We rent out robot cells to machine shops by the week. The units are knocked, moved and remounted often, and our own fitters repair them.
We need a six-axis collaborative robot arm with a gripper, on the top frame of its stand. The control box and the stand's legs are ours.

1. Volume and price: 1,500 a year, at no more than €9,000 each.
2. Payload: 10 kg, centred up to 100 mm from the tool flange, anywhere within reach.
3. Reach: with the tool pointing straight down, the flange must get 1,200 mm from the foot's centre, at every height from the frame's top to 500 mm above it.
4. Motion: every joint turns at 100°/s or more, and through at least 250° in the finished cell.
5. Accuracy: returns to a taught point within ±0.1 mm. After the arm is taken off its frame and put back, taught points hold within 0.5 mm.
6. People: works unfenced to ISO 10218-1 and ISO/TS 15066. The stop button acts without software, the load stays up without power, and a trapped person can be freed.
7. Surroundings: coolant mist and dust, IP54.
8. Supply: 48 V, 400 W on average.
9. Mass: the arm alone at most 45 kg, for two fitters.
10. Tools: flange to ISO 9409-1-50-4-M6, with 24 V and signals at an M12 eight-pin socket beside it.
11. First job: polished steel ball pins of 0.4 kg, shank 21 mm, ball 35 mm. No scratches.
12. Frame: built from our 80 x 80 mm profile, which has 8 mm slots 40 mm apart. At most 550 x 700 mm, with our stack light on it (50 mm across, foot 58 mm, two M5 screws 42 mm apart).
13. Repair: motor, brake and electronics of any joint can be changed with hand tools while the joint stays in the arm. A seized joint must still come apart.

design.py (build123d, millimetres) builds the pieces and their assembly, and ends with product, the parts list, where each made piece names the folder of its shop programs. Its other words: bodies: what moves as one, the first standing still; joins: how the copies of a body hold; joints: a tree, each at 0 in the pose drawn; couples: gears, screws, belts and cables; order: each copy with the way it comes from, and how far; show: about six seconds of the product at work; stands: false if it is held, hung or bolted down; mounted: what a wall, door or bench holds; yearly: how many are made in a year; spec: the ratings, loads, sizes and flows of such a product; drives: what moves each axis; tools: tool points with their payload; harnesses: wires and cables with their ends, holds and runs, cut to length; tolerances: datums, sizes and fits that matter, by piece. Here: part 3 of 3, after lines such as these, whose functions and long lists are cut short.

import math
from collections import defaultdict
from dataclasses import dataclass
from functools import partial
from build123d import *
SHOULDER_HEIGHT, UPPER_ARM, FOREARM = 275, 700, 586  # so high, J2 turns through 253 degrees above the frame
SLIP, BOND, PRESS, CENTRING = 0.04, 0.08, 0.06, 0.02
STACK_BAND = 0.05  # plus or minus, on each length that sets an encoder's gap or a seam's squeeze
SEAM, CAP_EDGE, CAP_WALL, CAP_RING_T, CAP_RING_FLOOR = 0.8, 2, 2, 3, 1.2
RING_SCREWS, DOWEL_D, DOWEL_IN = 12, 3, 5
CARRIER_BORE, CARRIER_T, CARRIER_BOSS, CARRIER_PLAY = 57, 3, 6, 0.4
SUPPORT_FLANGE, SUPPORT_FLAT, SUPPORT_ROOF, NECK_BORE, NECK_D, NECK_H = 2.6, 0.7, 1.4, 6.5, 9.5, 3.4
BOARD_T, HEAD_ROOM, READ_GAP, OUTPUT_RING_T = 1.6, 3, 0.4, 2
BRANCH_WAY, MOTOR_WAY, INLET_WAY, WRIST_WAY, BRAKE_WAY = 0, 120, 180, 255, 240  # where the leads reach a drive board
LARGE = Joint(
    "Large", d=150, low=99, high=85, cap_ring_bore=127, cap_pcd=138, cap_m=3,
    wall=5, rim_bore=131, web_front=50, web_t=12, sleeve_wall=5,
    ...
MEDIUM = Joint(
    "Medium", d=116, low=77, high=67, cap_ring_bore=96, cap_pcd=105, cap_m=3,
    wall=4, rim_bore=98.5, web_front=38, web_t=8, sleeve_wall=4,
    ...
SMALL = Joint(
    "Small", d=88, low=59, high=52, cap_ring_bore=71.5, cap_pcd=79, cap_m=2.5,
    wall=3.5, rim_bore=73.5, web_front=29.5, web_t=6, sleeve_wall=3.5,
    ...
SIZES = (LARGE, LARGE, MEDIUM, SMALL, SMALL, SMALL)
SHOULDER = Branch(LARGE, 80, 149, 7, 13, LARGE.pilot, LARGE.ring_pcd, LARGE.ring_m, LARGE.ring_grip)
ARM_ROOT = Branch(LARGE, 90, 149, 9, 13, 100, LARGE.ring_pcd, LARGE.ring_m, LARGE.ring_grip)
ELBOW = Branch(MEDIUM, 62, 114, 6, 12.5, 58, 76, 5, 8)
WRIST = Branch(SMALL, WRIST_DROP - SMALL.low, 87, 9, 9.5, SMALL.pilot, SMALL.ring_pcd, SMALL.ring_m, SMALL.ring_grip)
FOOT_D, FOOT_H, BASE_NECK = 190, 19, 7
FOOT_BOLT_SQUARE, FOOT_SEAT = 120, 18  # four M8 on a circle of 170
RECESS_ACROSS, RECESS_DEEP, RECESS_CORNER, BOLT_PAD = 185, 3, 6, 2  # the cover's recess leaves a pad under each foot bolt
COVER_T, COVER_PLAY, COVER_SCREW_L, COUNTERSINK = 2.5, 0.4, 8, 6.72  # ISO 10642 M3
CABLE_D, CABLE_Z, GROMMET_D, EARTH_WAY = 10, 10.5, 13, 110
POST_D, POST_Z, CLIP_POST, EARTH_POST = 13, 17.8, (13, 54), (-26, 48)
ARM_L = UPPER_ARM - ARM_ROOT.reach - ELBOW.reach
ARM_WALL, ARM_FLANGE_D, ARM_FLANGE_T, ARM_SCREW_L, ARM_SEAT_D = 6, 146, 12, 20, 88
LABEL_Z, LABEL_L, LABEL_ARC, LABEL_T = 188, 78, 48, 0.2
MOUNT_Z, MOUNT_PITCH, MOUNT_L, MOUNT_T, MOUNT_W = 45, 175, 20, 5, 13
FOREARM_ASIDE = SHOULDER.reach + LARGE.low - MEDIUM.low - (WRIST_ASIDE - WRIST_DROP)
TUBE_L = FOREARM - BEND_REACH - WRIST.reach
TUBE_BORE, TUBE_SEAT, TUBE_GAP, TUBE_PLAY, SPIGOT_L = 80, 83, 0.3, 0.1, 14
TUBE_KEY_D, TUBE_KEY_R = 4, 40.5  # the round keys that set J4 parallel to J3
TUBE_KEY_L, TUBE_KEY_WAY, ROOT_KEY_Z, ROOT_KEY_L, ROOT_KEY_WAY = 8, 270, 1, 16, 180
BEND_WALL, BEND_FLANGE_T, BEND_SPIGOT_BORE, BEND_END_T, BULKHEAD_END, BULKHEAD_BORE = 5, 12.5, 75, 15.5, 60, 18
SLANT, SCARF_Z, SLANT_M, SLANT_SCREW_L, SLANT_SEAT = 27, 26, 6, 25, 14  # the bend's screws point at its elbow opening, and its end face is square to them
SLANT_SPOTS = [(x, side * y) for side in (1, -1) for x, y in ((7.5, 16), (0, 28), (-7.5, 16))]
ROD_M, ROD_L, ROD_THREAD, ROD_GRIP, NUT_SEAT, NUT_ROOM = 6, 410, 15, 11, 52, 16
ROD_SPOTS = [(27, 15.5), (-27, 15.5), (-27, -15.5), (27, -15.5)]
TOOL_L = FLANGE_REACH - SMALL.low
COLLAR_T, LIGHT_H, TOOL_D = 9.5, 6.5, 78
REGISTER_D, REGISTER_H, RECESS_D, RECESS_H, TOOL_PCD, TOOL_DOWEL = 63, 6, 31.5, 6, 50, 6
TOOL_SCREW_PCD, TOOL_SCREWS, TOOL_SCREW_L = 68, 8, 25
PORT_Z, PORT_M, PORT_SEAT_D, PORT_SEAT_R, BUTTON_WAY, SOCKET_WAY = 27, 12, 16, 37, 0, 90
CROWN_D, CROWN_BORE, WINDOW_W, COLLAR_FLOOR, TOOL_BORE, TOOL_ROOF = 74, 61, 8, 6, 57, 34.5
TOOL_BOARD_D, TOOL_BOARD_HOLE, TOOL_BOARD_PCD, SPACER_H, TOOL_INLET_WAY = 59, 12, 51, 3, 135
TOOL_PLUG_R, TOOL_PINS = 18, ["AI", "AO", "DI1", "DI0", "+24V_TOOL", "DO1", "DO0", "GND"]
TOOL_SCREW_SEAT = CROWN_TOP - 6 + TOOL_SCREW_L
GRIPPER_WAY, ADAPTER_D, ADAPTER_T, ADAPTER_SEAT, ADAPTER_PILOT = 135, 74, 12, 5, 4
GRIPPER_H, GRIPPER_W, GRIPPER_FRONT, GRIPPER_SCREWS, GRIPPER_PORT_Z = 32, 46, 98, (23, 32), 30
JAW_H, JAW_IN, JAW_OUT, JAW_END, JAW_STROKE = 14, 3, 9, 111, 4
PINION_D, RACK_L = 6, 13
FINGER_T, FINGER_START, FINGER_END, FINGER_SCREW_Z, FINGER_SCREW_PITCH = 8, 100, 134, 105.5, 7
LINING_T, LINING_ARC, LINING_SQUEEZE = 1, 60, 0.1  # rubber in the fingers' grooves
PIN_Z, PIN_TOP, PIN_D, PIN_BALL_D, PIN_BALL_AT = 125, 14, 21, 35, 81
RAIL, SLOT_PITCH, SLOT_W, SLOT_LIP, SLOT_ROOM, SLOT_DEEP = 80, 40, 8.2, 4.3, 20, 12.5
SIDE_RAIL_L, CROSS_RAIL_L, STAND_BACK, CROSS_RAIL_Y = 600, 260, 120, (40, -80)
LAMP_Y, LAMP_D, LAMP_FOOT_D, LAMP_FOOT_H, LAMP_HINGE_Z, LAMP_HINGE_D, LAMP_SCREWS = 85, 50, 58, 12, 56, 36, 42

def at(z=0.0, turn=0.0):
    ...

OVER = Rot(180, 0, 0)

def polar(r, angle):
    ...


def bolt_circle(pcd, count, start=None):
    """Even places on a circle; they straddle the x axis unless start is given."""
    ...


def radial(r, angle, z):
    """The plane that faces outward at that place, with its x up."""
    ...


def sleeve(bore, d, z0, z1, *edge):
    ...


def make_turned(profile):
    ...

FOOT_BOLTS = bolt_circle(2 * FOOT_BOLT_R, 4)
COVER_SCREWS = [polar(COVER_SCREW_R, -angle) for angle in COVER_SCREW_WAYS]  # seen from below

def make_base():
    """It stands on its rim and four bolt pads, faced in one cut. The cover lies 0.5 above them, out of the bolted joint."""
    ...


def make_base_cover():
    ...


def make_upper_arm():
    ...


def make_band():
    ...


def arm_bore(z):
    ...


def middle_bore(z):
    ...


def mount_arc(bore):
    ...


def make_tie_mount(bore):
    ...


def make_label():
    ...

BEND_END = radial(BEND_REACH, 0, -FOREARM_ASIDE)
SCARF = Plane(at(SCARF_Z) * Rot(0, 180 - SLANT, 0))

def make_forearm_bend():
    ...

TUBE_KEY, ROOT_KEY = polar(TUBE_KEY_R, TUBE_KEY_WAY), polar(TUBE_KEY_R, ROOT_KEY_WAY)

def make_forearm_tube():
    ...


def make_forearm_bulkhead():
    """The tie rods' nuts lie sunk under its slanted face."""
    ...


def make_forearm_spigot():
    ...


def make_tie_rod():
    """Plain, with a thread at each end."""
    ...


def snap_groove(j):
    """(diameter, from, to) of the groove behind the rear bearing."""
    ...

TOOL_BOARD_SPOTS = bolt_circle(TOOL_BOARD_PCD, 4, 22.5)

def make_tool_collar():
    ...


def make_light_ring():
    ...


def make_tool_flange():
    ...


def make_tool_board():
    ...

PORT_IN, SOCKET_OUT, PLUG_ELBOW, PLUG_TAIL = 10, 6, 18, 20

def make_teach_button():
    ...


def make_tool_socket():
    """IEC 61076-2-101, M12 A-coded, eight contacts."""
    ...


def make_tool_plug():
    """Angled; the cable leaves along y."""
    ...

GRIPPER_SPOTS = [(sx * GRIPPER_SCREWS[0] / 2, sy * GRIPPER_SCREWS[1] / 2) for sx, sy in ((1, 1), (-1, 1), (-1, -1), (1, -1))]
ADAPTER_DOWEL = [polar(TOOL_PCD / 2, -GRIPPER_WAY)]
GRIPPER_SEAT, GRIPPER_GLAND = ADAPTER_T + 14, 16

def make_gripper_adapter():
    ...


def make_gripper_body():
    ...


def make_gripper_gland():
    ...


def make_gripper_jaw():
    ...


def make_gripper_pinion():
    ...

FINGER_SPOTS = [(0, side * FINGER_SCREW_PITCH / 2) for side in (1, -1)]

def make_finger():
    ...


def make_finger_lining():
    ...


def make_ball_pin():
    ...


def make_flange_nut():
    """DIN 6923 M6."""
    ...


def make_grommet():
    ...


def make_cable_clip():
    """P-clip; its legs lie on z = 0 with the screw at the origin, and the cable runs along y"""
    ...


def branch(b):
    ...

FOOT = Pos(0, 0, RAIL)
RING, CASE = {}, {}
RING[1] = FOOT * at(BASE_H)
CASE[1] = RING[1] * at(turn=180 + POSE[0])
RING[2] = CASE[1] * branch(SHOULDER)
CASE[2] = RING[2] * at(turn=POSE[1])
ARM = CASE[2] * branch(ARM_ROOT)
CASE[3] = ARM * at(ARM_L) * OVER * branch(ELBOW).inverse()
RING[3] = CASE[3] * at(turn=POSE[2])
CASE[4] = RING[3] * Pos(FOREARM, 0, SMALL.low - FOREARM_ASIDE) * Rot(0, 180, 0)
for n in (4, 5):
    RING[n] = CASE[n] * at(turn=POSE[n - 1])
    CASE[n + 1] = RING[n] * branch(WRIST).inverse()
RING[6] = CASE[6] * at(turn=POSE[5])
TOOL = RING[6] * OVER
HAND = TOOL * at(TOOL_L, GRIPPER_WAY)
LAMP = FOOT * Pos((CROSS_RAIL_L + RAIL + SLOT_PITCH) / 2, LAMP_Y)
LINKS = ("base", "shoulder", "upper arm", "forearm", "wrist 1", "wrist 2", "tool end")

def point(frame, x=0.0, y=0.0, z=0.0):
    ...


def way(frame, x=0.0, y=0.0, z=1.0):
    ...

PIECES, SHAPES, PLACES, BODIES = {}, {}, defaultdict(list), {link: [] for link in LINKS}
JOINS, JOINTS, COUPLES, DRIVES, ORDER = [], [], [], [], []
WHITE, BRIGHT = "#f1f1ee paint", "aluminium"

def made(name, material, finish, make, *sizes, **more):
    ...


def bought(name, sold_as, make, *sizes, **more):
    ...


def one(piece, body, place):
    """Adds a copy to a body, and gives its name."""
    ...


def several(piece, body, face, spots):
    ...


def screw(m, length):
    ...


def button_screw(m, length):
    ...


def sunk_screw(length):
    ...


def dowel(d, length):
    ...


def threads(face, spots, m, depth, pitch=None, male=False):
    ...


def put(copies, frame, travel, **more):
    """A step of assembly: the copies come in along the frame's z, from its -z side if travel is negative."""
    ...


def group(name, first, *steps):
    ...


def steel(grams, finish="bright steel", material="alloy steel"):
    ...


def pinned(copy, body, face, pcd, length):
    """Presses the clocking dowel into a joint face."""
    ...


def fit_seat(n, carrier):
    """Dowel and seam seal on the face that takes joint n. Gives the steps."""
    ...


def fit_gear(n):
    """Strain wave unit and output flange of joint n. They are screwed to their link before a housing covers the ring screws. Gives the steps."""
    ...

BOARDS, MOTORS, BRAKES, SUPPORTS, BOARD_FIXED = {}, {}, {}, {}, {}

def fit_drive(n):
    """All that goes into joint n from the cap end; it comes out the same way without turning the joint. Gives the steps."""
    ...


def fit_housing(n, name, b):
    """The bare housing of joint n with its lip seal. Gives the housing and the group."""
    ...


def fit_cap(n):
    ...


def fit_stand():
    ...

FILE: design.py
def fit_base():
    base = one(made("Base", "aluminium A356", WHITE, make_base), "base", FOOT)
    port, earth = FOOT * radial(FOOT_D / 2, 90, CABLE_Z).location, FOOT * radial(FOOT_D / 2 - 1, EARTH_WAY, CABLE_Z).location
    clip_post, earth_post = (FOOT * Pos(*spot, POST_Z) * OVER for spot in (CLIP_POST, EARTH_POST))
    grommet = one(bought("Grommet", "rubber grommet 13 x 10", make_grommet, material="rubber EPDM", finish="black rubber", grams=1), "base", port)
    clip = one(bought("Cable clip", "earthing P-clip 10 mm for a cable screen, band 12 wide, plated steel", make_cable_clip, **steel(7, "zinc steel")), "base", clip_post)
    washer = bought("Washer M4", "ISO7089 M4", make_turned, sleeve(4.3, 9, 0, 0.8))
    JOINS.append([grommet, base, "press"])
    steps = [put(grommet, port, 20), put(clip, clip_post, 30), put(one(screw(4, 10), "base", clip_post * at(1.6)), clip_post, 30)]
    for seat in (earth, earth_post):
        steps += [put(one(washer, "base", seat), seat, 30), put(one(screw(4, 8), "base", seat * at(0.8)), seat, 30)]
    cover = one(made("Base cover", "aluminium 5052-H32", "anodised aluminium", make_base_cover), "base", FOOT * at(RECESS_DEEP - COVER_T))  # bedded in liquid gasket
    sunk = several(sunk_screw(COVER_SCREW_L), "base", FOOT * at(RECESS_DEEP - COVER_T + 0.1) * OVER, COVER_SCREWS)
    steps += [put(cover, FOOT, -20), put(sunk, FOOT, -20)]
    ORDER.append(put(group("base", base, *steps), FOOT, 30))
    ORDER.append(put(several(screw(8, 30), "base", FOOT * at(FOOT_SEAT), FOOT_BOLTS), FOOT, 195))
    return base


def fit_shoulder(carrier):
    for n, name, b in ((1, "Shoulder housing", SHOULDER), (2, "Arm root housing", ARM_ROOT)):
        ORDER.extend([*fit_seat(n, carrier), *fit_gear(n)])
        carrier, bare = fit_housing(n, name, b)
        ORDER.extend([put(bare, CASE[n], b.joint.top), *fit_drive(n)])
    return carrier


def tie_mount(name, wall, body, frame, bore):
    """Sticks a tie mount inside a link; its foam pad takes the wall's curve."""
    mount = one(bought(f"{name} tie mount", "adhesive cable tie mount, 20 long", make_tie_mount, bore, material="PA6", finish="white plastic", grams=1), body, frame * at(turn=-mount_arc(bore) / 2))
    JOINS.append([mount, wall, "glue"])
    return {"put": [mount], "path": [way(frame, MOUNT_T - bore(MOUNT_Z) / 2, 0, 0), way(frame, z=-2 * MOUNT_Z - MOUNT_PITCH)]}


def fit_upper_arm(root):
    """Arm and elbow housing are screwed together once, on the bench, as bare castings that are open at both ends: a magnetic bit on a 600 extension, in a jig on the root's pilot.
    All of J3 and the arm's harness go in and out with these screws left alone."""
    body, top = "upper arm", CASE[3] * branch(ELBOW)
    arm = one(made("Upper arm", "aluminium A356", WHITE, make_upper_arm), body, ARM)
    band = one(made("Band", "silicone", "#8d939c rubber", make_band), body, ARM)
    label = one(bought("Rating label", "self-adhesive polyester label 78 x 48", make_label, material="PET", finish="#e4e4e6 plastic", grams=1), body, ARM * at(turn=90 - LABEL_ARC / 2))
    elbow, bare = fit_housing(3, "Elbow housing", ELBOW)
    top_screws = several(screw(ELBOW.m, ARM_SCREW_L), body, top * at(ARM_FLANGE_T), bolt_circle(ELBOW.pcd, RING_SCREWS))
    root_screws = several(screw(ARM_ROOT.m, ARM_SCREW_L), body, ARM * at(ARM_FLANGE_T), bolt_circle(ARM_ROOT.pcd, RING_SCREWS))
    JOINS.extend([[band, arm, "press"], [label, arm, "glue"]])
    head = group("elbow", bare, pinned(elbow, body, top, ELBOW.pcd, 12))
    whole = group("upper arm", arm, put(head, ARM, 30), put(top_screws, top, UPPER_ARM), put(label, ARM * Rot(-90, 0, 0), 20),
                  tie_mount("Middle", arm, body, ARM * at(MOUNT_PITCH), middle_bore), tie_mount("Upper arm", arm, body, ARM, arm_bore))
    ORDER.extend([pinned(root, body, ARM, ARM_ROOT.pcd, 12), put(whole, ARM, 30), put(root_screws[:6], ARM, 25), put(root_screws[6:], ARM, 25),
                  {"put": [band], "in_place": "opened"}])  # the band stays closed: it is stretched over the elbow and grips by its own tension


TUBE = RING[3] * BEND_END.location


def fit_forearm():
    """It is built from the wrist housing toward the elbow, each screw in the open, and comes apart the same way.

    Four tie rods at 6 kN each clamp the tube, whose shoulders would lift at 490 N m. Six screws at 7 kN each clamp the scarf, which would lift at 440 N m
    and slip at 230 N m about its normal. J3's peak is 204 N m; with the wrist's peak twist it puts 155 N m about that normal."""
    body, end = "forearm", CASE[4] * branch(WRIST)
    wrist, bare = fit_housing(4, "Wrist housing", WRIST)
    spigot = one(made("Forearm spigot", "aluminium 6061-T6", BRIGHT, make_forearm_spigot, threads=threads(at(SPIGOT_L), ROD_SPOTS, ROD_M, SPIGOT_L)), body, end)
    screws = several(screw(WRIST.m, SPIGOT_L + WRIST.grip), body, end * at(SPIGOT_L), bolt_circle(WRIST.pcd, RING_SCREWS))
    rod = made("Tie rod", "alloy steel 42CrMo4", "zinc steel", make_tie_rod, threads=[threads(tip, [(0, 0)], ROD_M, ROD_THREAD, male=True)[0] for tip in (OVER, at(ROD_L))])
    rods = several(rod, body, TUBE * at(TUBE_L - SPIGOT_L + ROD_GRIP - ROD_L), ROD_SPOTS)
    tube = one(made("Forearm tube", "aluminium 6061-T6", WHITE, make_forearm_tube), body, TUBE)
    bulkhead = one(made("Forearm bulkhead", "aluminium 6061-T6", BRIGHT, make_forearm_bulkhead), body, TUBE)
    nut = bought("Flange nut M6", "flange nut M6, smooth, class 8, zinc plated, DIN 6923", make_flange_nut, **steel(3.8, "zinc steel"), threads=threads(at(ROD_M), [(0, 0)], ROD_M, ROD_M))
    nuts = several(nut, body, TUBE * at(NUT_SEAT) * OVER, ROD_SPOTS)
    far_key = one(dowel(TUBE_KEY_D, TUBE_KEY_L), body, end * Pos(*TUBE_KEY))
    root_key = one(dowel(TUBE_KEY_D, ROOT_KEY_L), body, TUBE * Pos(*ROOT_KEY, ROOT_KEY_Z))
    bend = one(made("Forearm bend", "aluminium A356", WHITE, make_forearm_bend), body, RING[3])
    seat = TUBE * SCARF.location * at(SLANT_SEAT)
    slanted = several(screw(SLANT_M, SLANT_SCREW_L), body, seat, SLANT_SPOTS)
    JOINS.extend([[root_key, bulkhead, "glue"], [far_key, spigot, "glue"]])
    whole = group("forearm", bare, pinned(wrist, body, end, WRIST.pcd, 12), put(spigot, end, 30), put(screws, end, 30), put(far_key, end * radial(0, TUBE_KEY_WAY, 0).location, 10),
                  put(rods, end, 30), put(tube, end, TUBE_L + 10), put(bulkhead, end, 70), put(nuts, end, 70), put(root_key, end, 30), put(bend, end, 60), put(slanted, seat, 190),
                  *fit_seat(3, bend), *fit_gear(3))
    ORDER.extend([put(whole, CASE[3], -MEDIUM.top), *fit_drive(3)])


def fit_wrist():
    for n in (4, 5):
        housing, bare = fit_housing(n + 1, "Wrist housing", WRIST)
        link = group(LINKS[n], bare, *fit_seat(n, housing), *fit_gear(n))
        ORDER.extend([put(link, CASE[n], -SMALL.top), *fit_drive(n)])
    collar = one(made("Tool collar", "aluminium 6061-T6", "anodised aluminium", make_tool_collar), "tool end", TOOL)
    link = group("tool collar", collar, *fit_seat(6, collar), *fit_gear(6))
    ORDER.extend([put(link, CASE[6], -SMALL.top), *fit_drive(6)])
    spacer = bought("Spacer", "nylon spacer sleeve 2.7 x 5 x 3", make_turned, sleeve(2.7, 5, 0, SPACER_H), material="PA6", finish="white plastic", grams=0.05)
    seat = TOOL * at(COLLAR_FLOOR + SPACER_H)
    spacers = several(spacer, "tool end", TOOL * at(COLLAR_FLOOR), TOOL_BOARD_SPOTS)
    BOARDS[7] = one(made("Tool board", "FR4", "green plastic", make_tool_board), "tool end", seat)
    screws = several(button_screw(2.5, 10), "tool end", seat * at(BOARD_T), TOOL_BOARD_SPOTS)
    ORDER.extend(put(copies, TOOL, 30) for copies in (spacers, BOARDS[7], screws))
    return screws[-1]


BUTTON, SOCKET = (TOOL * radial(PORT_SEAT_R, angle, PORT_Z).location for angle in (BUTTON_WAY, SOCKET_WAY))
PLUG = SOCKET * at(turn=180)
GLAND = HAND * radial(GRIPPER_W / 2, 90, GRIPPER_PORT_Z).location


def fit_tool_end():
    body, stem = "tool end", threads(at(), [(0, 0)], PORT_M, PORT_IN, 1, male=True)
    light = one(made("Light ring", "PC", "#bfeedd plastic", make_light_ring), body, TOOL * at(COLLAR_T))
    flange = one(made("Tool flange", "aluminium 6061-T6", "anodised aluminium", make_tool_flange), body, TOOL)
    button = one(bought("Teach button", "panel push button 12 mm, momentary, flush, short body", make_teach_button, **steel(6, material="stainless steel"), threads=stem), body, BUTTON)
    socket = one(bought("Tool socket", "circular connector M12 A, 8 pins, panel socket, 30 V, 2 A", make_tool_socket, material="brass", finish="nickel", grams=11,
                        threads=stem + threads(at(SOCKET_OUT), [(0, 0)], PORT_M, 5.7, 1)), body, SOCKET)
    screws = several(screw(3, TOOL_SCREW_L), body, TOOL * at(TOOL_SCREW_SEAT), bolt_circle(TOOL_SCREW_PCD, TOOL_SCREWS))
    JOINS.append([light, "Tool collar-1", "glue"])  # clear silicone, which also fills the gap to the flange
    whole = group("tool flange", flange, put(button, BUTTON, 20), put(socket, SOCKET, 20))
    ORDER.extend(put(copies, TOOL, 40) for copies in (light, whole, screws))
    return flange

def fit_gripper(flange):
    body, sold_as = "tool end", "parallel gripper with servo motor, rack and pinion, holding brake, 50 N, 24 V, with lead"
    pin = one(dowel(TOOL_DOWEL, 12), body, HAND * Pos(*ADAPTER_DOWEL[0], -6))
    adapter = one(made("Gripper adapter", "aluminium 6061-T6", "anodised aluminium", make_gripper_adapter), body, HAND)
    adapter_screws = several(screw(6, 12), body, HAND * at(ADAPTER_SEAT), bolt_circle(TOOL_PCD, 4, 0))
    case = one(bought("Gripper", sold_as, make_gripper_body, material="aluminium", finish="black paint", grams=340), body, HAND)
    gland = one(bought("Gripper gland", sold_as, make_gripper_gland, material="brass", finish="nickel", grams=8), body, GLAND)
    case_screws = several(screw(3, 20), body, HAND * at(GRIPPER_SEAT), GRIPPER_SPOTS)
    jaw = bought("Gripper jaw", sold_as, make_gripper_jaw, **steel(18), threads=threads(radial(JAW_OUT, 90, FINGER_SCREW_Z).location, FINGER_SPOTS, 3, JAW_OUT - JAW_IN))
    sides = {"left jaw": HAND, "right jaw": HAND * at(turn=180)}
    jaws = [one(jaw, side, frame) for side, frame in sides.items()]
    pinion = one(bought("Gripper pinion", sold_as, make_gripper_pinion, **steel(1.3)), "pinion", HAND)
    ORDER.extend(put(copies, HAND, 120) for copies in (pin, adapter, adapter_screws, [case, gland, pinion, *jaws], case_screws))
    fingers = []  # the ball pin ends the closing stroke, with 0.5 a jaw in hand
    for side, frame in sides.items():
        seat = frame * radial(JAW_OUT + FINGER_T, 90, FINGER_SCREW_Z).location
        fingers.append(one(made("Finger", "aluminium 6061-T6", "black anodised aluminium", make_finger), side, frame))
        lining = one(made("Finger lining", "rubber NBR", "black rubber", make_finger_lining), side, frame * radial(-JAW_H / 2, 0, PIN_Z).location * at(turn=270 - LINING_ARC / 2))
        JOINS.append([lining, fingers[-1], "glue"])
        ORDER.extend([put(group(f"{side} finger", fingers[-1], put(lining, seat, -10)), seat, 20), put(several(screw(3, 12), side, seat, FINGER_SPOTS), seat, 20)])
        JOINTS.append({"name": side, "type": "slide", "on": body, "moves": side, "at": point(frame, 0, JAW_OUT, GRIPPER_FRONT - 5), "axis": way(frame, 0, 1, 0), "range": [0, JAW_STROKE]})
    JOINTS.append({"name": "pinion", "type": "hinge", "on": body, "moves": "pinion", "at": point(HAND, z=GRIPPER_FRONT - 11), "axis": way(HAND)})
    lead = math.pi * PINION_D / 360
    COUPLES.extend([{"follows": "pinion", "drive": "left jaw", "ratio": 1 / lead, "between": [pinion, jaws[0]], "unit": True},
                    {"follows": "right jaw", "drive": "pinion", "ratio": lead, "between": [jaws[1], pinion], "unit": True}])
    DRIVES.append({"joint": "left jaw", "by": [case, pinion], "rated": 50, "peak": 50, "speed": 40, "brake": True})
    work = one(bought("Ball pin", "ball pin 35, the cell's workpiece", make_ball_pin, **steel(410, "chrome"), prop=True), body, HAND * Pos(PIN_TOP, 0, PIN_Z) * Rot(0, -90, 0))
    plug = one(bought("Tool plug", "circular connector M12 A, 8 pins, angled plug, moulded", make_tool_plug, material="TPU", finish="black plastic", grams=14,
                      threads=threads(at(SOCKET_OUT), [(0, 0)], PORT_M, 5, 1, male=True)), body, PLUG)
    JOINS.append([pin, flange, "press"])
    ORDER.extend([put(plug, PLUG, 20), put(work, HAND * Rot(0, -90, 0), 40)])


SIDE_RAILS = fit_stand()
fit_upper_arm(fit_shoulder(fit_base()))
fit_forearm()
LAST_BOARD_SCREW = fit_wrist()
TOOL_FLANGE = fit_tool_end()
for n in CASE:
    ORDER.extend(fit_cap(n))
fit_gripper(TOOL_FLANGE)
for name in ("Button screw M3x8", "Button screw M2.5x8", "Screw M8x30", "Screw M8x16", "Screw M6x12", "Screw M4x8"):  # bright heads on caps, foot, brackets, gripper plate and earth
    PIECES[name]["finish"] = "zinc steel"


# ---- Sizes held closer than the general tolerance

def on_circle(d, z, angle=0):
    return [round(v, 3) for v in (*polar(d / 2, angle), z)]


def close_face(d, z, angle=0):
    """A face that is measured from the one on which its piece seats."""
    return {"at": on_circle(d, z, angle), "place": STACK_BAND}


def close_fit(d, z, grade):
    return {"at": on_circle(d, z), "size": grade}


def joint_tolerances(j):
    """The lengths from the seam to the encoder rings and read heads, and the cable tube's press fit, which turns the output ring."""
    features = {"output flange": [close_face(j.ring_d - 2, j.flange_t, 30), close_face(j.tube_d + 2, j.hub_floor), close_fit(j.stem, j.hub_floor / 2, "H7")],
                "cable tube": [close_face(j.tube_d - 0.5, j.track_z - OUTPUT_RING_T), close_fit(j.stem + PRESS, j.hub_floor / 2, "h7")],
                "rotor shaft": [close_face(j.journal + 1, j.rear_bearing), close_face(j.snap_groove + 0.4, snap_groove(j)[2])]}
    if j.carrier_d:
        features["board carrier"] = [close_face(j.standoff_pcd + CARRIER_BOSS - 1, j.board_z, 60)]
    return {f"{j.name} {piece}": {"features": sizes} for piece, sizes in features.items()}


def housing_tolerances(b):
    """It is measured from the seat of the circular spline, its pilot and the branch face."""
    j = b.joint
    return {"datums": [on_circle(j.spline_d - 2, j.web_front), on_circle(j.spline_d + SLIP, j.web_front - 1), [b.reach, 0, j.low + b.pcd / 2]], "features": [close_face(j.d - 2, SEAM)]}


TOLERANCES = {
    **joint_tolerances(LARGE), **joint_tolerances(MEDIUM), **joint_tolerances(SMALL),
    **{f"{name} housing": housing_tolerances(b) for name, b in (("Shoulder", SHOULDER), ("Arm root", ARM_ROOT), ("Elbow", ELBOW), ("Wrist", WRIST))},
    "Tool flange": {"features": [close_fit(RECESS_D, TOOL_L - RECESS_H / 2, "H7"), close_fit(REGISTER_D, TOOL_L - REGISTER_H / 2, "h8")]},  # ISO 9409-1
}


# ---- Wiring
#
# Rails. The control box's 48 V supply feeds three lines, which run through the base cable and from board to board through the hollow joints.
#   +48V, the bridges: 9 A steady, limited to 20 A for seconds; 10 A slow fuse and contactor in the box, with the braking shunt on the arm's side of both.
#     To the elbow two VH contacts and wires a pole (20 A); beyond it five PHD contacts and wires (15 A, for 13 A with all wrists at rated torque and speed).
#     Each drive board has a clamp diode.
#   +48V_RUN, brake coils and gate drivers: 1 A; 2 A fuse and safety relay in the box.
#   +48V_LOGIC, controllers, encoders and tool: 1.1 A; 2 A fuse in the box; it stays on in a stop.
#   12 V, 0.03 A (gate drivers) from +48V_RUN and 3.3 V, 0.2 A (controller, bus, encoders) from +48V_LOGIC: a step-down converter each on every drive board.
#   24 V, 1.5 A (tool socket, ring light) and 3.3 V: made from +48V_LOGIC on the tool board; the socket has a resetting fuse of 2.6 A, which holds 1.7 A on the warm board.
# Stop button: one channel opens the contactor; the other cuts +48V_RUN, which blocks all bridges and closes all brakes without software.
#   To free a person, the box's release key gives +48V_RUN with the contactor open, and the chosen brake opens in short pulses while the teach button is held.
# Loads and inputs
#   Motor n: the three half bridges of drive board n, each with a shunt that is read both ways, plug J3, "Jn motor lead". Three contacts a phase:
#     rated / peak 20 / 27 A at J1 and J2 and 14 / 20 A at J3 on VH (30 A), 3.5 / 7 A in the wrists on PHD (9 A).
#   Brake n: its low-side switch, plug J4, "Jn brake lead".
#   Rotor and output encoder n: three read heads soldered under drive board n, on its SPI bus; no cable.
#     Both are absolute, so the field angle is known at power-up, and the motor takes the load before its brake opens.
#   Wires that twist in a joint are fine-stranded and lie loose, sleeved under the neck's tie: they bear 2990 degrees a metre, and a wrist asks 1900 at most.
#   CAN: a twisted pair, ended by 120 ohm in the box and on the tool board; each controller has a crystal.
#   Teach button: tool board J3. Gripper: tool board J2, M12 socket, "Gripper lead". Stack light: three outputs of the control box.
#   Earth: from the base cable to a post in the base; the cable's screen is folded back under its clip.

COLOURS = {"+48V": "red", "GND": "black", "+48V_LOGIC": "orange", "+48V_RUN": "violet", "CANH": "yellow", "CANL": "green", "PE": "green-yellow"}
CONTROL = ["+48V_LOGIC", "+48V_RUN", "CANH", "CANL"]
ARM_BUS, WRIST_BUS = (each * ["+48V"] + each * ["GND"] + CONTROL for each in (2, 5))  # from pin 1
TOOL_BUS = ["+48V_LOGIC", "GND", "CANH", "CANL"]
PHASES = {"PHASE_U": "brown", "PHASE_V": "grey", "PHASE_W": "blue"}
BUNDLE_D = 6.2
HARNESSES = []


def plug(n, ref, **more):
    return {"board": BOARDS[n], "ref": ref, **more}


def end(copy, by, frame, **more):
    """A wire end at the frame's origin; the wires leave along its z, in a row along its y."""
    return {"on": copy, "by": by, "at": point(frame), "out": way(frame), "row": way(frame, 0, 1, 0), **more}


def trail(frame, angle, *places):
    """Points (radius, z) in one half plane of a frame."""
    return [point(frame, *polar(r, angle), z) for r, z in places]


def harness(name, ends, runs, after=LAST_BOARD_SCREW, **more):
    HARNESSES.append({"name": name, "after": after, "ends": ends, "runs": runs, **more})


def bus_cores(bus, power, control, amps):
    """(net, pin, size, amps) of each wire of a link."""
    return [(net, pin, control, 0.05 if "CAN" in net else 1.1) if net in CONTROL else (net, pin, power, round(amps / bus.count(net), 2)) for pin, net in enumerate(bus, 1)]


def flex_wire(size, net):
    return f"{size} PTFE flex {'twisted pair ' * ('CAN' in net)}{COLOURS[net]}"


def bus_wires(*sizes):
    return [[net, f"a.{pin}", f"b.{pin}", flex_wire(size, net), amps] for net, pin, size, amps in bus_cores(*sizes)]


def through_tube(n):
    """From the seam up the cable tube."""
    return [point(CASE[n], z=z) for z in (2, SIZES[n - 1].low)]


def necked(n, angle=INLET_WAY):
    """The tie on the support ring's neck ends joint n's twist, over a soft sleeve that goes on to the plug. Gives that resting run, and the tie."""
    j, case = SIZES[n - 1], CASE[n]
    length, high = (33, 17) if j is SMALL else (45, 23)
    tie = {"tie": SUPPORTS[n], "at": point(case, z=j.board_z + BOARD_T + SUPPORT_ROOF + NECK_H / 2), "along": way(case)}
    return {"via": ["neck", length, *trail(case, angle, (j.inlet_r / 2, j.board_z + high)), "b"], "cover": "sleeve"}, tie


def tied(n, b):
    """From plug J2 to a tie at the board's edge. Gives that run, the tie, and the way on over the rear plate to the branch's mouth."""
    j, case = b.joint, CASE[n]
    x, y = j.board_flat + 2.7, j.tie_spot[1]
    tie = {"tie": BOARDS[n], "at": point(case, x, y, j.board_z + BOARD_T), "along": way(case, 0, 1, 0)}
    length, high = (34, 17) if j is SMALL else (42, 21)
    over = [point(case, (j.outlet_r + x) / 2, -2, j.board_z + high), point(case, x, -1, j.board_z + high / 2)]
    return ["a", length, *over, "edge"], tie, [point(case, x, y + 6, j.board_z - 6), point(case, b.reach - 11, 5, j.plate_rear + 2)]


LATE = {"after": LAST_BOARD_SCREW}


def wire_base():
    """The cable is fixed in the foot, and its plug is at the control box. Its own cores run on through J1."""
    (last, neck), sizes, pe = necked(1), (ARM_BUS, "1 mm2", "0.34 mm2", 9), len(ARM_BUS) + 1
    ends = {"box": {"by": "open", "at": point(FOOT, 150, 140, 10 - RAIL), "out": [0, 0, 1]},
            "a": {"by": "strip", "at": point(FOOT, 0, CLIP_POST[1] - 16, CABLE_Z), "along": [0, 1, 0]},
            "b": plug(1, "J1", fitted_in_place=True, **LATE),
            "earth": {"on": "Base-1", "by": "ring M4", "at": point(FOOT, *EARTH_POST, POST_Z), "out": [0, -1, 0], "row": [0, 0, -1]}}
    cores = [[net, str(pin), str(pin), f"{COLOURS[net]} {size}", amps] for net, pin, size, amps in (*bus_cores(*sizes), ("PE", pe, "1 mm2", 0))]
    harness("Base cable", ends,
            [["box", 325, point(FOOT, 125, 140, 28), point(FOOT, 45, 145, 32), point(FOOT, 0, FOOT_D / 2, CABLE_Z), "clip", 16, "a"],
             ["a", 350, point(FOOT, 0, 8, 24), *through_tube(1), "neck"], last, ["a", 55, point(FOOT, EARTH_POST[0] / 2, 18, CABLE_Z + 3), "earth"]], after="Grommet-1",
            holds={"clip": {"by": "Cable clip-1", "at": point(FOOT, 0, CLIP_POST[1], CABLE_Z), "along": [0, 1, 0]}, "neck": neck | LATE},
            cables=[{"kind": "5x1+2x2x0.34 screened robot cable with twisted pairs", "d": CABLE_D, "from": "box", "to": "a", "cores": cores}],
            wires=[*bus_wires(*sizes), ["PE", f"a.{pe}", "earth.1", "1 mm2 PTFE green-yellow"]])


def braided(*via):
    return {"via": list(via), "cover": "braid"}


def on_mount(name, frame, bore, bundle):
    return {"tie": f"{name} tie mount-1", "at": point(frame, (bore(MOUNT_Z) - bundle) / 2 - MOUNT_T, 0, MOUNT_Z), "along": way(frame)}


def wire_links():
    for name, n, b, far, length, wires in (("Shoulder", 1, SHOULDER, 2, 240, bus_wires(ARM_BUS, "AWG18", "AWG22", 9)),
                                           ("Wrist 1", 5, WRIST, 4, 150, bus_wires(WRIST_BUS, "AWG22", "AWG26", 9)),
                                           ("Wrist 2", 6, WRIST, 5, 150, bus_wires(WRIST_BUS, "AWG22", "AWG26", 5))):
        (first, tie, mouth), (last, neck) = tied(n, b), necked(far)
        harness(f"{name} link", {"a": plug(n, "J2"), "b": plug(far, "J1", fitted_in_place=True)}, [first, ["edge", length, *mouth, *through_tube(far), "neck"], last],
                holds={"edge": tie, "neck": neck}, wires=wires)
    last, neck = necked(6)
    tie = {"tie": BOARDS[7], "at": point(TOOL, *polar(TOOL_BOARD_HOLE / 2 - 1.5, TOOL_INLET_WAY), COLLAR_FLOOR + SPACER_H + BOARD_T), "along": way(TOOL)}
    harness("Tool link", {"a": plug(7, "J1"), "b": plug(6, "J1", fitted_in_place=True)},
            [["a", 28, *trail(TOOL, TOOL_INLET_WAY, (TOOL_PLUG_R - 7, PORT_Z)), "edge"], ["edge", 108, *through_tube(6), "neck"], last], holds={"edge": tie, "neck": neck},
            wires=[[net, f"a.{pin}", f"b.{WRIST_BUS.index(net) + 1}", flex_wire("AWG26", net), 0.05 if "CAN" in net else 0.9] for pin, net in enumerate(TOOL_BUS, 1)])


def wire_upper_arm():
    (first, tie, mouth), (last, far_tie, far_mouth) = tied(2, ARM_ROOT), tied(3, ELBOW)
    high_mount = on_mount("Middle", ARM * at(MOUNT_PITCH), middle_bore, BUNDLE_D)
    harness("Upper arm link", {"a": plug(2, "J2", **LATE), "b": plug(3, "J2", **LATE)},
            [first, ["edge", 125, *mouth, "mount"], braided("mount", MOUNT_PITCH + 5, "high mount"), braided("high mount", 395, point(ARM, z=ARM_L - 20), *far_mouth[::-1], "far edge"),
             ["far edge", last[1], *last[3:1:-1], "b"]],
            after="Upper arm tie mount-1", wires=bus_wires(ARM_BUS, "AWG18", "AWG22", 9),
            holds={"edge": tie | LATE, "far edge": far_tie | LATE, "mount": on_mount("Upper arm", ARM, arm_bore, BUNDLE_D), "high mount": high_mount})


def on_rod(z):
    x, y = ROD_SPOTS[0]
    return {"tie": "Tie rod-1", "at": point(TUBE, x - (ROD_M + BUNDLE_D) / 2, y, z), "along": way(TUBE)}


def wire_forearm():
    """It is tied to a rod before the tube slides over both."""
    (first, tie, mouth), (last, neck) = tied(4, WRIST), necked(3, WRIST_WAY)
    bend = [point(TUBE, z=BULKHEAD_END), point(TUBE), point(RING[3], 25, 0, 12 - FOREARM_ASIDE), point(RING[3], z=-15)]
    harness("Forearm link", {"a": plug(4, "J2", **LATE), "b": plug(3, "J5", fitted_in_place=True, **LATE)},
            [first, ["edge", 125, *mouth, point(CASE[4] * branch(WRIST), z=10), "far mount"], braided("far mount", 275, "mount"),
             ["mount", 365, *bend, *through_tube(3), "neck"], last],
            after="Tie rod-4", wires=bus_wires(WRIST_BUS, "AWG22", "AWG26", 9),
            holds={"edge": tie | LATE, "mount": on_rod(BULKHEAD_END + 55), "far mount": on_rod(TUBE_L - SPIGOT_L - 55), "neck": neck | LATE})


def wire_joint(n):
    j, case = SIZES[n - 1], CASE[n]
    size, amps, motor_l, brake_l = {LARGE: (18, 6.7, 80, 60), MEDIUM: (20, 4.7, 70, 50), SMALL: (22, 1.2, 65, 50)}[j]
    beside, over = [(max(j.board_flat, j.brake_d / 2) + 3, j.board_z - 5), (j.board_flat + 3, j.board_z + 10)], j.lead_plug_r + 5
    rising = trail(case, MOTOR_WAY, (j.lead_r + 1, j.plate_rear + 3), *beside, (over, j.board_z + (17 if j is SMALL else 22)))
    harness(f"J{n} motor lead", {"a": end(MOTORS[n], "lead", case * at(j.stack_rear + j.winding, MOTOR_WAY) * Pos(j.lead_r, 0)), "b": plug(n, "J3", fitted_in_place=True, after=BOARD_FIXED[n])},
            [["a", motor_l, *rising, "b"]], after=MOTORS[n], wires=[[net, f"a.{pin}", f"b.{pin}", f"AWG{size} PTFE {PHASES[net]}", amps] for pin, net in enumerate(sorted(3 * [*PHASES]), 1)])
    coil = case * radial(j.brake_d / 2, BRAKE_WAY, j.plate_rear + 7).location
    harness(f"J{n} brake lead", {"a": end(BRAKES[n], "lead", coil), "b": plug(n, "J4")}, [["a", brake_l, *trail(case, BRAKE_WAY, *beside, (over, j.board_z + 16)), "b"]],
            after=BOARD_FIXED[n], wires=[[net, f"a.{pin}", f"b.{pin}", "AWG26 PTFE white", 0.2] for pin, net in enumerate(("+48V_RUN", "BRAKE"), 1)])


def wire_tool():
    colours = ("white", "brown", "green", "yellow", "grey", "pink", "blue", "red")  # IEC 61076-2-101
    cores = [(net, str(pin), colour, 1.5 if net in ("+24V_TOOL", "GND") else 0.2) for pin, (net, colour) in enumerate(zip(TOOL_PINS, colours), 1)]
    harness("Tool socket lead", {"a": plug(7, "J2"), "b": end("Tool socket-1", "lead", SOCKET * at(-PORT_IN) * OVER)},
            [["a", 65, point(TOOL, 8, -14, PORT_Z), point(TOOL, 16, 0, PORT_Z + 3), point(TOOL, 4, 15, PORT_Z), "b"]],
            wires=[[net, f"a.{pin}", f"b.{pin}", f"AWG26 PTFE {colour}", amps] for net, pin, colour, amps in cores])
    harness("Teach button lead", {"a": plug(7, "J3"), "b": end("Teach button-1", "solder", BUTTON * at(-PORT_IN) * OVER, pitch=3)},
            [["a", 80, point(TOOL, -14, -10, PORT_Z + 4), point(TOOL, 2, -21, PORT_Z + 5), point(TOOL, 14, -12, PORT_Z - 4), "b"]],
            wires=[[net, f"a.{pin}", f"b.{pin}", "AWG26 PTFE white", 0.01] for pin, net in enumerate(("TEACH", "GND"), 1)])
    tail = PLUG * radial(PLUG_TAIL, 90, PLUG_ELBOW).location
    harness("Gripper lead", {"a": end("Tool socket-1", "M12 8", tail, drawn="Tool plug-1"), "b": end("Gripper gland-1", "lead", GLAND * at(GRIPPER_GLAND))},
            [["a", 152, point(HAND, 65, 6, -12), point(HAND, 45, 43, 12), point(HAND, 15, 55, 27), "b"]], after="Tool plug-1",
            cables=[{"kind": "8x0.14 robot cable", "d": 4.6, "from": "a", "to": "b", "cores": [[net, pin, pin, colour, amps] for net, pin, colour, amps in cores]}])


def wire_stack_light():
    box = {"by": "open", "at": point(LAMP, 0, STAND_BACK - LAMP_Y + 25, 10 - RAIL), "out": [0, 0, 1]}
    harness("Stack light lead", {"a": end("Light foot-1", "lead", LAMP * radial(LAMP_FOOT_D / 2, 90, 4).location), "b": box}, [["a", 95, "b"]], after="Stack light-1",
            cables=[{"kind": "4x0.34 cable", "d": 5.2, "from": "a", "to": "b",
                     "cores": [[net, str(pin), str(pin), colour, 0.1] for pin, (net, colour) in enumerate((("RED", "red"), ("AMBER", "yellow"), ("GREEN", "green"), ("0V", "black")), 1)]}])


wire_base()
wire_links()
wire_upper_arm()
wire_forearm()
for n in CASE:
    wire_joint(n)
wire_tool()
wire_stack_light()


def copies(piece):
    shape = SHAPES[piece]()
    return [place * shape for place in PLACES[piece]]


if __name__ == "__main__":
    assembly = Compound(children=[
        *copies("Side rail"),  # Side rail
        *copies("Slot nut M5"),  # Slot nut M5
        *copies("Cross rail"),  # Cross rail
        *copies("Slot nut M8"),  # Slot nut M8
        *copies("Slot nut M6"),  # Slot nut M6
        *copies("Round locating pin"),  # Round locating pin
        *copies("Relieved locating pin"),  # Relieved locating pin
        *copies("Fastening plate"),  # Fastening plate
        *copies("Button screw M8x20"),  # Button screw M8x20
        *copies("Corner bracket"),  # Corner bracket
        *copies("Screw M8x16"),  # Screw M8x16
        *copies("Screw M8x35"),  # Screw M8x35
        *copies("Light foot"),  # Light foot
        *copies("Stack light"),  # Stack light
        *copies("Green lens"),  # Green lens
        *copies("Amber lens"),  # Amber lens
        *copies("Red lens"),  # Red lens
        *copies("Screw M5x16"),  # Screw M5x16
        *copies("Base"),  # Base
        *copies("Grommet"),  # Grommet
        *copies("Cable clip"),  # Cable clip
        *copies("Screw M4x10"),  # Screw M4x10
        *copies("Washer M4"),  # Washer M4
        *copies("Screw M4x8"),  # Screw M4x8
        *copies("Base cover"),  # Base cover
        *copies("Sunk screw M3x8"),  # Sunk screw M3x8
        *copies("Screw M8x30"),  # Screw M8x30
        *copies("Large seam ring"),  # Large seam ring
        *copies("Large glide ring"),  # Large glide ring
        *copies("Dowel 3x16"),  # Dowel 3x16
        *copies("Large output flange"),  # Large output flange
        *copies("Large cable tube"),  # Large cable tube
        *copies("Lip seal 30"),  # Lip seal 30
        *copies("Wave washer 42"),  # Wave washer 42
        *copies("Bearing 30 outer ring"),  # Bearing 30 outer ring
        *copies("Bearing 30 inner ring"),  # Bearing 30 inner ring
        *copies("Large flexspline"),  # Large flexspline
        *copies("Large outer race"),  # Large outer race
        *copies("Large inner race"),  # Large inner race
        *copies("Large circular spline"),  # Large circular spline
        *copies("Large wave generator"),  # Large wave generator
        *copies("Screw M5x45"),  # Screw M5x45
        *copies("Sunk screw M3x16"),  # Sunk screw M3x16
        *copies("Shoulder housing"),  # Shoulder housing
        *copies("Lip seal 55"),  # Lip seal 55
        *copies("Screw M5x20"),  # Screw M5x20
        *copies("Large stator"),  # Large stator
        *copies("Large windings"),  # Large windings
        *copies("Dowel 3x28"),  # Dowel 3x28
        *copies("O-ring 112"),  # O-ring 112
        *copies("Large stator ring"),  # Large stator ring
        *copies("Large rotor"),  # Large rotor
        *copies("Large rotor shaft"),  # Large rotor shaft
        *copies("Screw M4x50"),  # Screw M4x50
        *copies("Snap ring 30"),  # Snap ring 30
        *copies("Large rear plate"),  # Large rear plate
        *copies("Screw M3x12"),  # Screw M3x12
        *copies("Large brake"),  # Large brake
        *copies("Large brake hub"),  # Large brake hub
        *copies("Large brake disc"),  # Large brake disc
        *copies("Screw M3x25"),  # Screw M3x25
        *copies("Large rotor encoder ring"),  # Large rotor encoder ring
        *copies("Large output encoder ring"),  # Large output encoder ring
        *copies("Large board carrier"),  # Large board carrier
        *copies("Gap pad"),  # Gap pad
        *copies("Screw M3x35"),  # Screw M3x35
        *copies("Large drive board"),  # Large drive board
        *copies("Output read head"),  # Output read head
        *copies("Rotor read head"),  # Rotor read head
        *copies("Large support ring"),  # Large support ring
        *copies("Screw M3x6"),  # Screw M3x6
        *copies("Arm root housing"),  # Arm root housing
        *copies("Upper arm"),  # Upper arm
        *copies("Band"),  # Band
        *copies("Rating label"),  # Rating label
        *copies("Elbow housing"),  # Elbow housing
        *copies("Lip seal 45"),  # Lip seal 45
        *copies("Dowel 3x12"),  # Dowel 3x12
        *copies("Middle tie mount"),  # Middle tie mount
        *copies("Upper arm tie mount"),  # Upper arm tie mount
        *copies("Wrist housing"),  # Wrist housing
        *copies("Lip seal 35"),  # Lip seal 35
        *copies("Forearm spigot"),  # Forearm spigot
        *copies("Screw M3x20"),  # Screw M3x20
        *copies("Tie rod"),  # Tie rod
        *copies("Forearm tube"),  # Forearm tube
        *copies("Forearm bulkhead"),  # Forearm bulkhead
        *copies("Flange nut M6"),  # Flange nut M6
        *copies("Dowel 4x8"),  # Dowel 4x8
        *copies("Dowel 4x16"),  # Dowel 4x16
        *copies("Forearm bend"),  # Forearm bend
        *copies("Screw M6x25"),  # Screw M6x25
        *copies("Medium seam ring"),  # Medium seam ring
        *copies("Medium glide ring"),  # Medium glide ring
        *copies("Medium output flange"),  # Medium output flange
        *copies("Medium cable tube"),  # Medium cable tube
        *copies("Medium flexspline"),  # Medium flexspline
        *copies("Medium outer race"),  # Medium outer race
        *copies("Medium inner race"),  # Medium inner race
        *copies("Medium circular spline"),  # Medium circular spline
        *copies("Medium wave generator"),  # Medium wave generator
        *copies("Screw M4x35"),  # Screw M4x35
        *copies("Sunk screw M3x12"),  # Sunk screw M3x12
        *copies("Screw M4x16"),  # Screw M4x16
        *copies("Medium stator"),  # Medium stator
        *copies("Medium windings"),  # Medium windings
        *copies("Dowel 3x22"),  # Dowel 3x22
        *copies("O-ring 82"),  # O-ring 82
        *copies("Medium stator ring"),  # Medium stator ring
        *copies("Medium rotor"),  # Medium rotor
        *copies("Medium rotor shaft"),  # Medium rotor shaft
        *copies("Screw M3x40"),  # Screw M3x40
        *copies("Medium rear plate"),  # Medium rear plate
        *copies("Medium brake"),  # Medium brake
        *copies("Medium brake hub"),  # Medium brake hub
        *copies("Medium brake disc"),  # Medium brake disc
        *copies("Screw M3x16"),  # Screw M3x16
        *copies("Medium board carrier"),  # Medium board carrier
        *copies("Screw M3x28"),  # Screw M3x28
        *copies("Small seam ring"),  # Small seam ring
        *copies("Small glide ring"),  # Small glide ring
        *copies("Small output flange"),  # Small output flange
        *copies("Small cable tube"),  # Small cable tube
        *copies("Lip seal 20"),  # Lip seal 20
        *copies("Wave washer 32"),  # Wave washer 32
        *copies("Bearing 20 outer ring"),  # Bearing 20 outer ring
        *copies("Bearing 20 inner ring"),  # Bearing 20 inner ring
        *copies("Small flexspline"),  # Small flexspline
        *copies("Small outer race"),  # Small outer race
        *copies("Small inner race"),  # Small inner race
        *copies("Small circular spline"),  # Small circular spline
        *copies("Small wave generator"),  # Small wave generator
        *copies("Sunk screw M3x10"),  # Sunk screw M3x10
        *copies("Small stator"),  # Small stator
        *copies("Small windings"),  # Small windings
        *copies("Dowel 3x10"),  # Dowel 3x10
        *copies("O-ring 57"),  # O-ring 57
        *copies("Small stator ring"),  # Small stator ring
        *copies("Small rotor"),  # Small rotor
        *copies("Small rotor shaft"),  # Small rotor shaft
        *copies("Screw M2.5x30"),  # Screw M2.5x30
        *copies("Snap ring 20"),  # Snap ring 20
        *copies("Small rear plate"),  # Small rear plate
        *copies("Screw M2.5x12"),  # Screw M2.5x12
        *copies("Small brake"),  # Small brake
        *copies("Small brake hub"),  # Small brake hub
        *copies("Small brake disc"),  # Small brake disc
        *copies("Screw M2.5x16"),  # Screw M2.5x16
        *copies("Small rotor encoder ring"),  # Small rotor encoder ring
        *copies("Small output encoder ring"),  # Small output encoder ring
        *copies("Standoff M3x20"),  # Standoff M3x20
        *copies("Small drive board"),  # Small drive board
        *copies("Small support ring"),  # Small support ring
        *copies("Tool collar"),  # Tool collar
        *copies("Spacer"),  # Spacer
        *copies("Tool board"),  # Tool board
        *copies("Button screw M2.5x10"),  # Button screw M2.5x10
        *copies("Light ring"),  # Light ring
        *copies("Tool flange"),  # Tool flange
        *copies("Teach button"),  # Teach button
        *copies("Tool socket"),  # Tool socket
        *copies("Large cap gasket"),  # Large cap gasket
        *copies("Large cap"),  # Large cap
        *copies("Large cap ring"),  # Large cap ring
        *copies("Button screw M3x8"),  # Button screw M3x8
        *copies("Medium cap gasket"),  # Medium cap gasket
        *copies("Medium cap"),  # Medium cap
        *copies("Medium cap ring"),  # Medium cap ring
        *copies("Small cap gasket"),  # Small cap gasket
        *copies("Small cap"),  # Small cap
        *copies("Small cap ring"),  # Small cap ring
        *copies("Button screw M2.5x8"),  # Button screw M2.5x8
        *copies("Dowel 6x12"),  # Dowel 6x12
        *copies("Gripper adapter"),  # Gripper adapter
        *copies("Screw M6x12"),  # Screw M6x12
        *copies("Gripper"),  # Gripper
        *copies("Gripper gland"),  # Gripper gland
        *copies("Gripper jaw"),  # Gripper jaw
        *copies("Gripper pinion"),  # Gripper pinion
        *copies("Finger"),  # Finger
        *copies("Finger lining"),  # Finger lining
        *copies("Ball pin"),  # Ball pin
        *copies("Tool plug"),  # Tool plug
    ])

product = {
    "name": "FAIRINO FR10 six-axis collaborative robot arm",
    "yearly": 1500,
    "pieces": PIECES,
    "bodies": BODIES,
    "joins": JOINS,
    "joints": JOINTS,
    "couples": COUPLES,
    # Rated and peak are the gears' own: the torque for 10000 h at 2000 rpm, to which the controller limits the cubic mean over the motion, and the repeated peak.
    # Stretched out with 10 kg at the grip, 125 from the flange, J2 bears 303 N m and J3 133. That is over rated, so the arm passes through this pose or stands in it:
    # the motors give 318 and 143 N m without end (steady torque, less the seals' drag of 0.3 and 0.2 N m, x 100 x 0.65).
    # Through the gears the brakes hold 600 and 250 N m, without help from friction.
    "drives": DRIVES,
    "tools": [{"on": TOOL_FLANGE, "at": point(HAND), "payload_kg": 10}],
    "harnesses": HARNESSES,
    "order": ORDER,
    "tolerances": TOLERANCES,
    "stands": False,
    "mounted": SIDE_RAILS,
    "show": [
        {"move": {"J1": 55, "J2": -30, "J3": 50, "J4": 20, "J5": 20}, "seconds": 1.5},
        {"move": {"J2": -45, "J3": 45, "J4": 0}, "seconds": 0.8},
        {"move": {"J2": -25, "J3": 65, "J4": 40, "J6": -90}, "seconds": 1},
        {"move": {"J1": -75, "J5": -45, "J6": 100}, "seconds": 1.8},
        {"move": {"J1": 0, "J2": 0, "J3": 0, "J4": 0, "J5": 0, "J6": 0}, "seconds": 1.5},
    ],
    # 41 kg of arm; the stand's frame, stack light, gripper and pin are estimated at 11 kg.
    "spec": {"grams": 41000 + 11000, "volts": 48, "watts": 400, "ip": 54, "mates": [[TOOL_FLANGE, "PCD 50"]]},
}
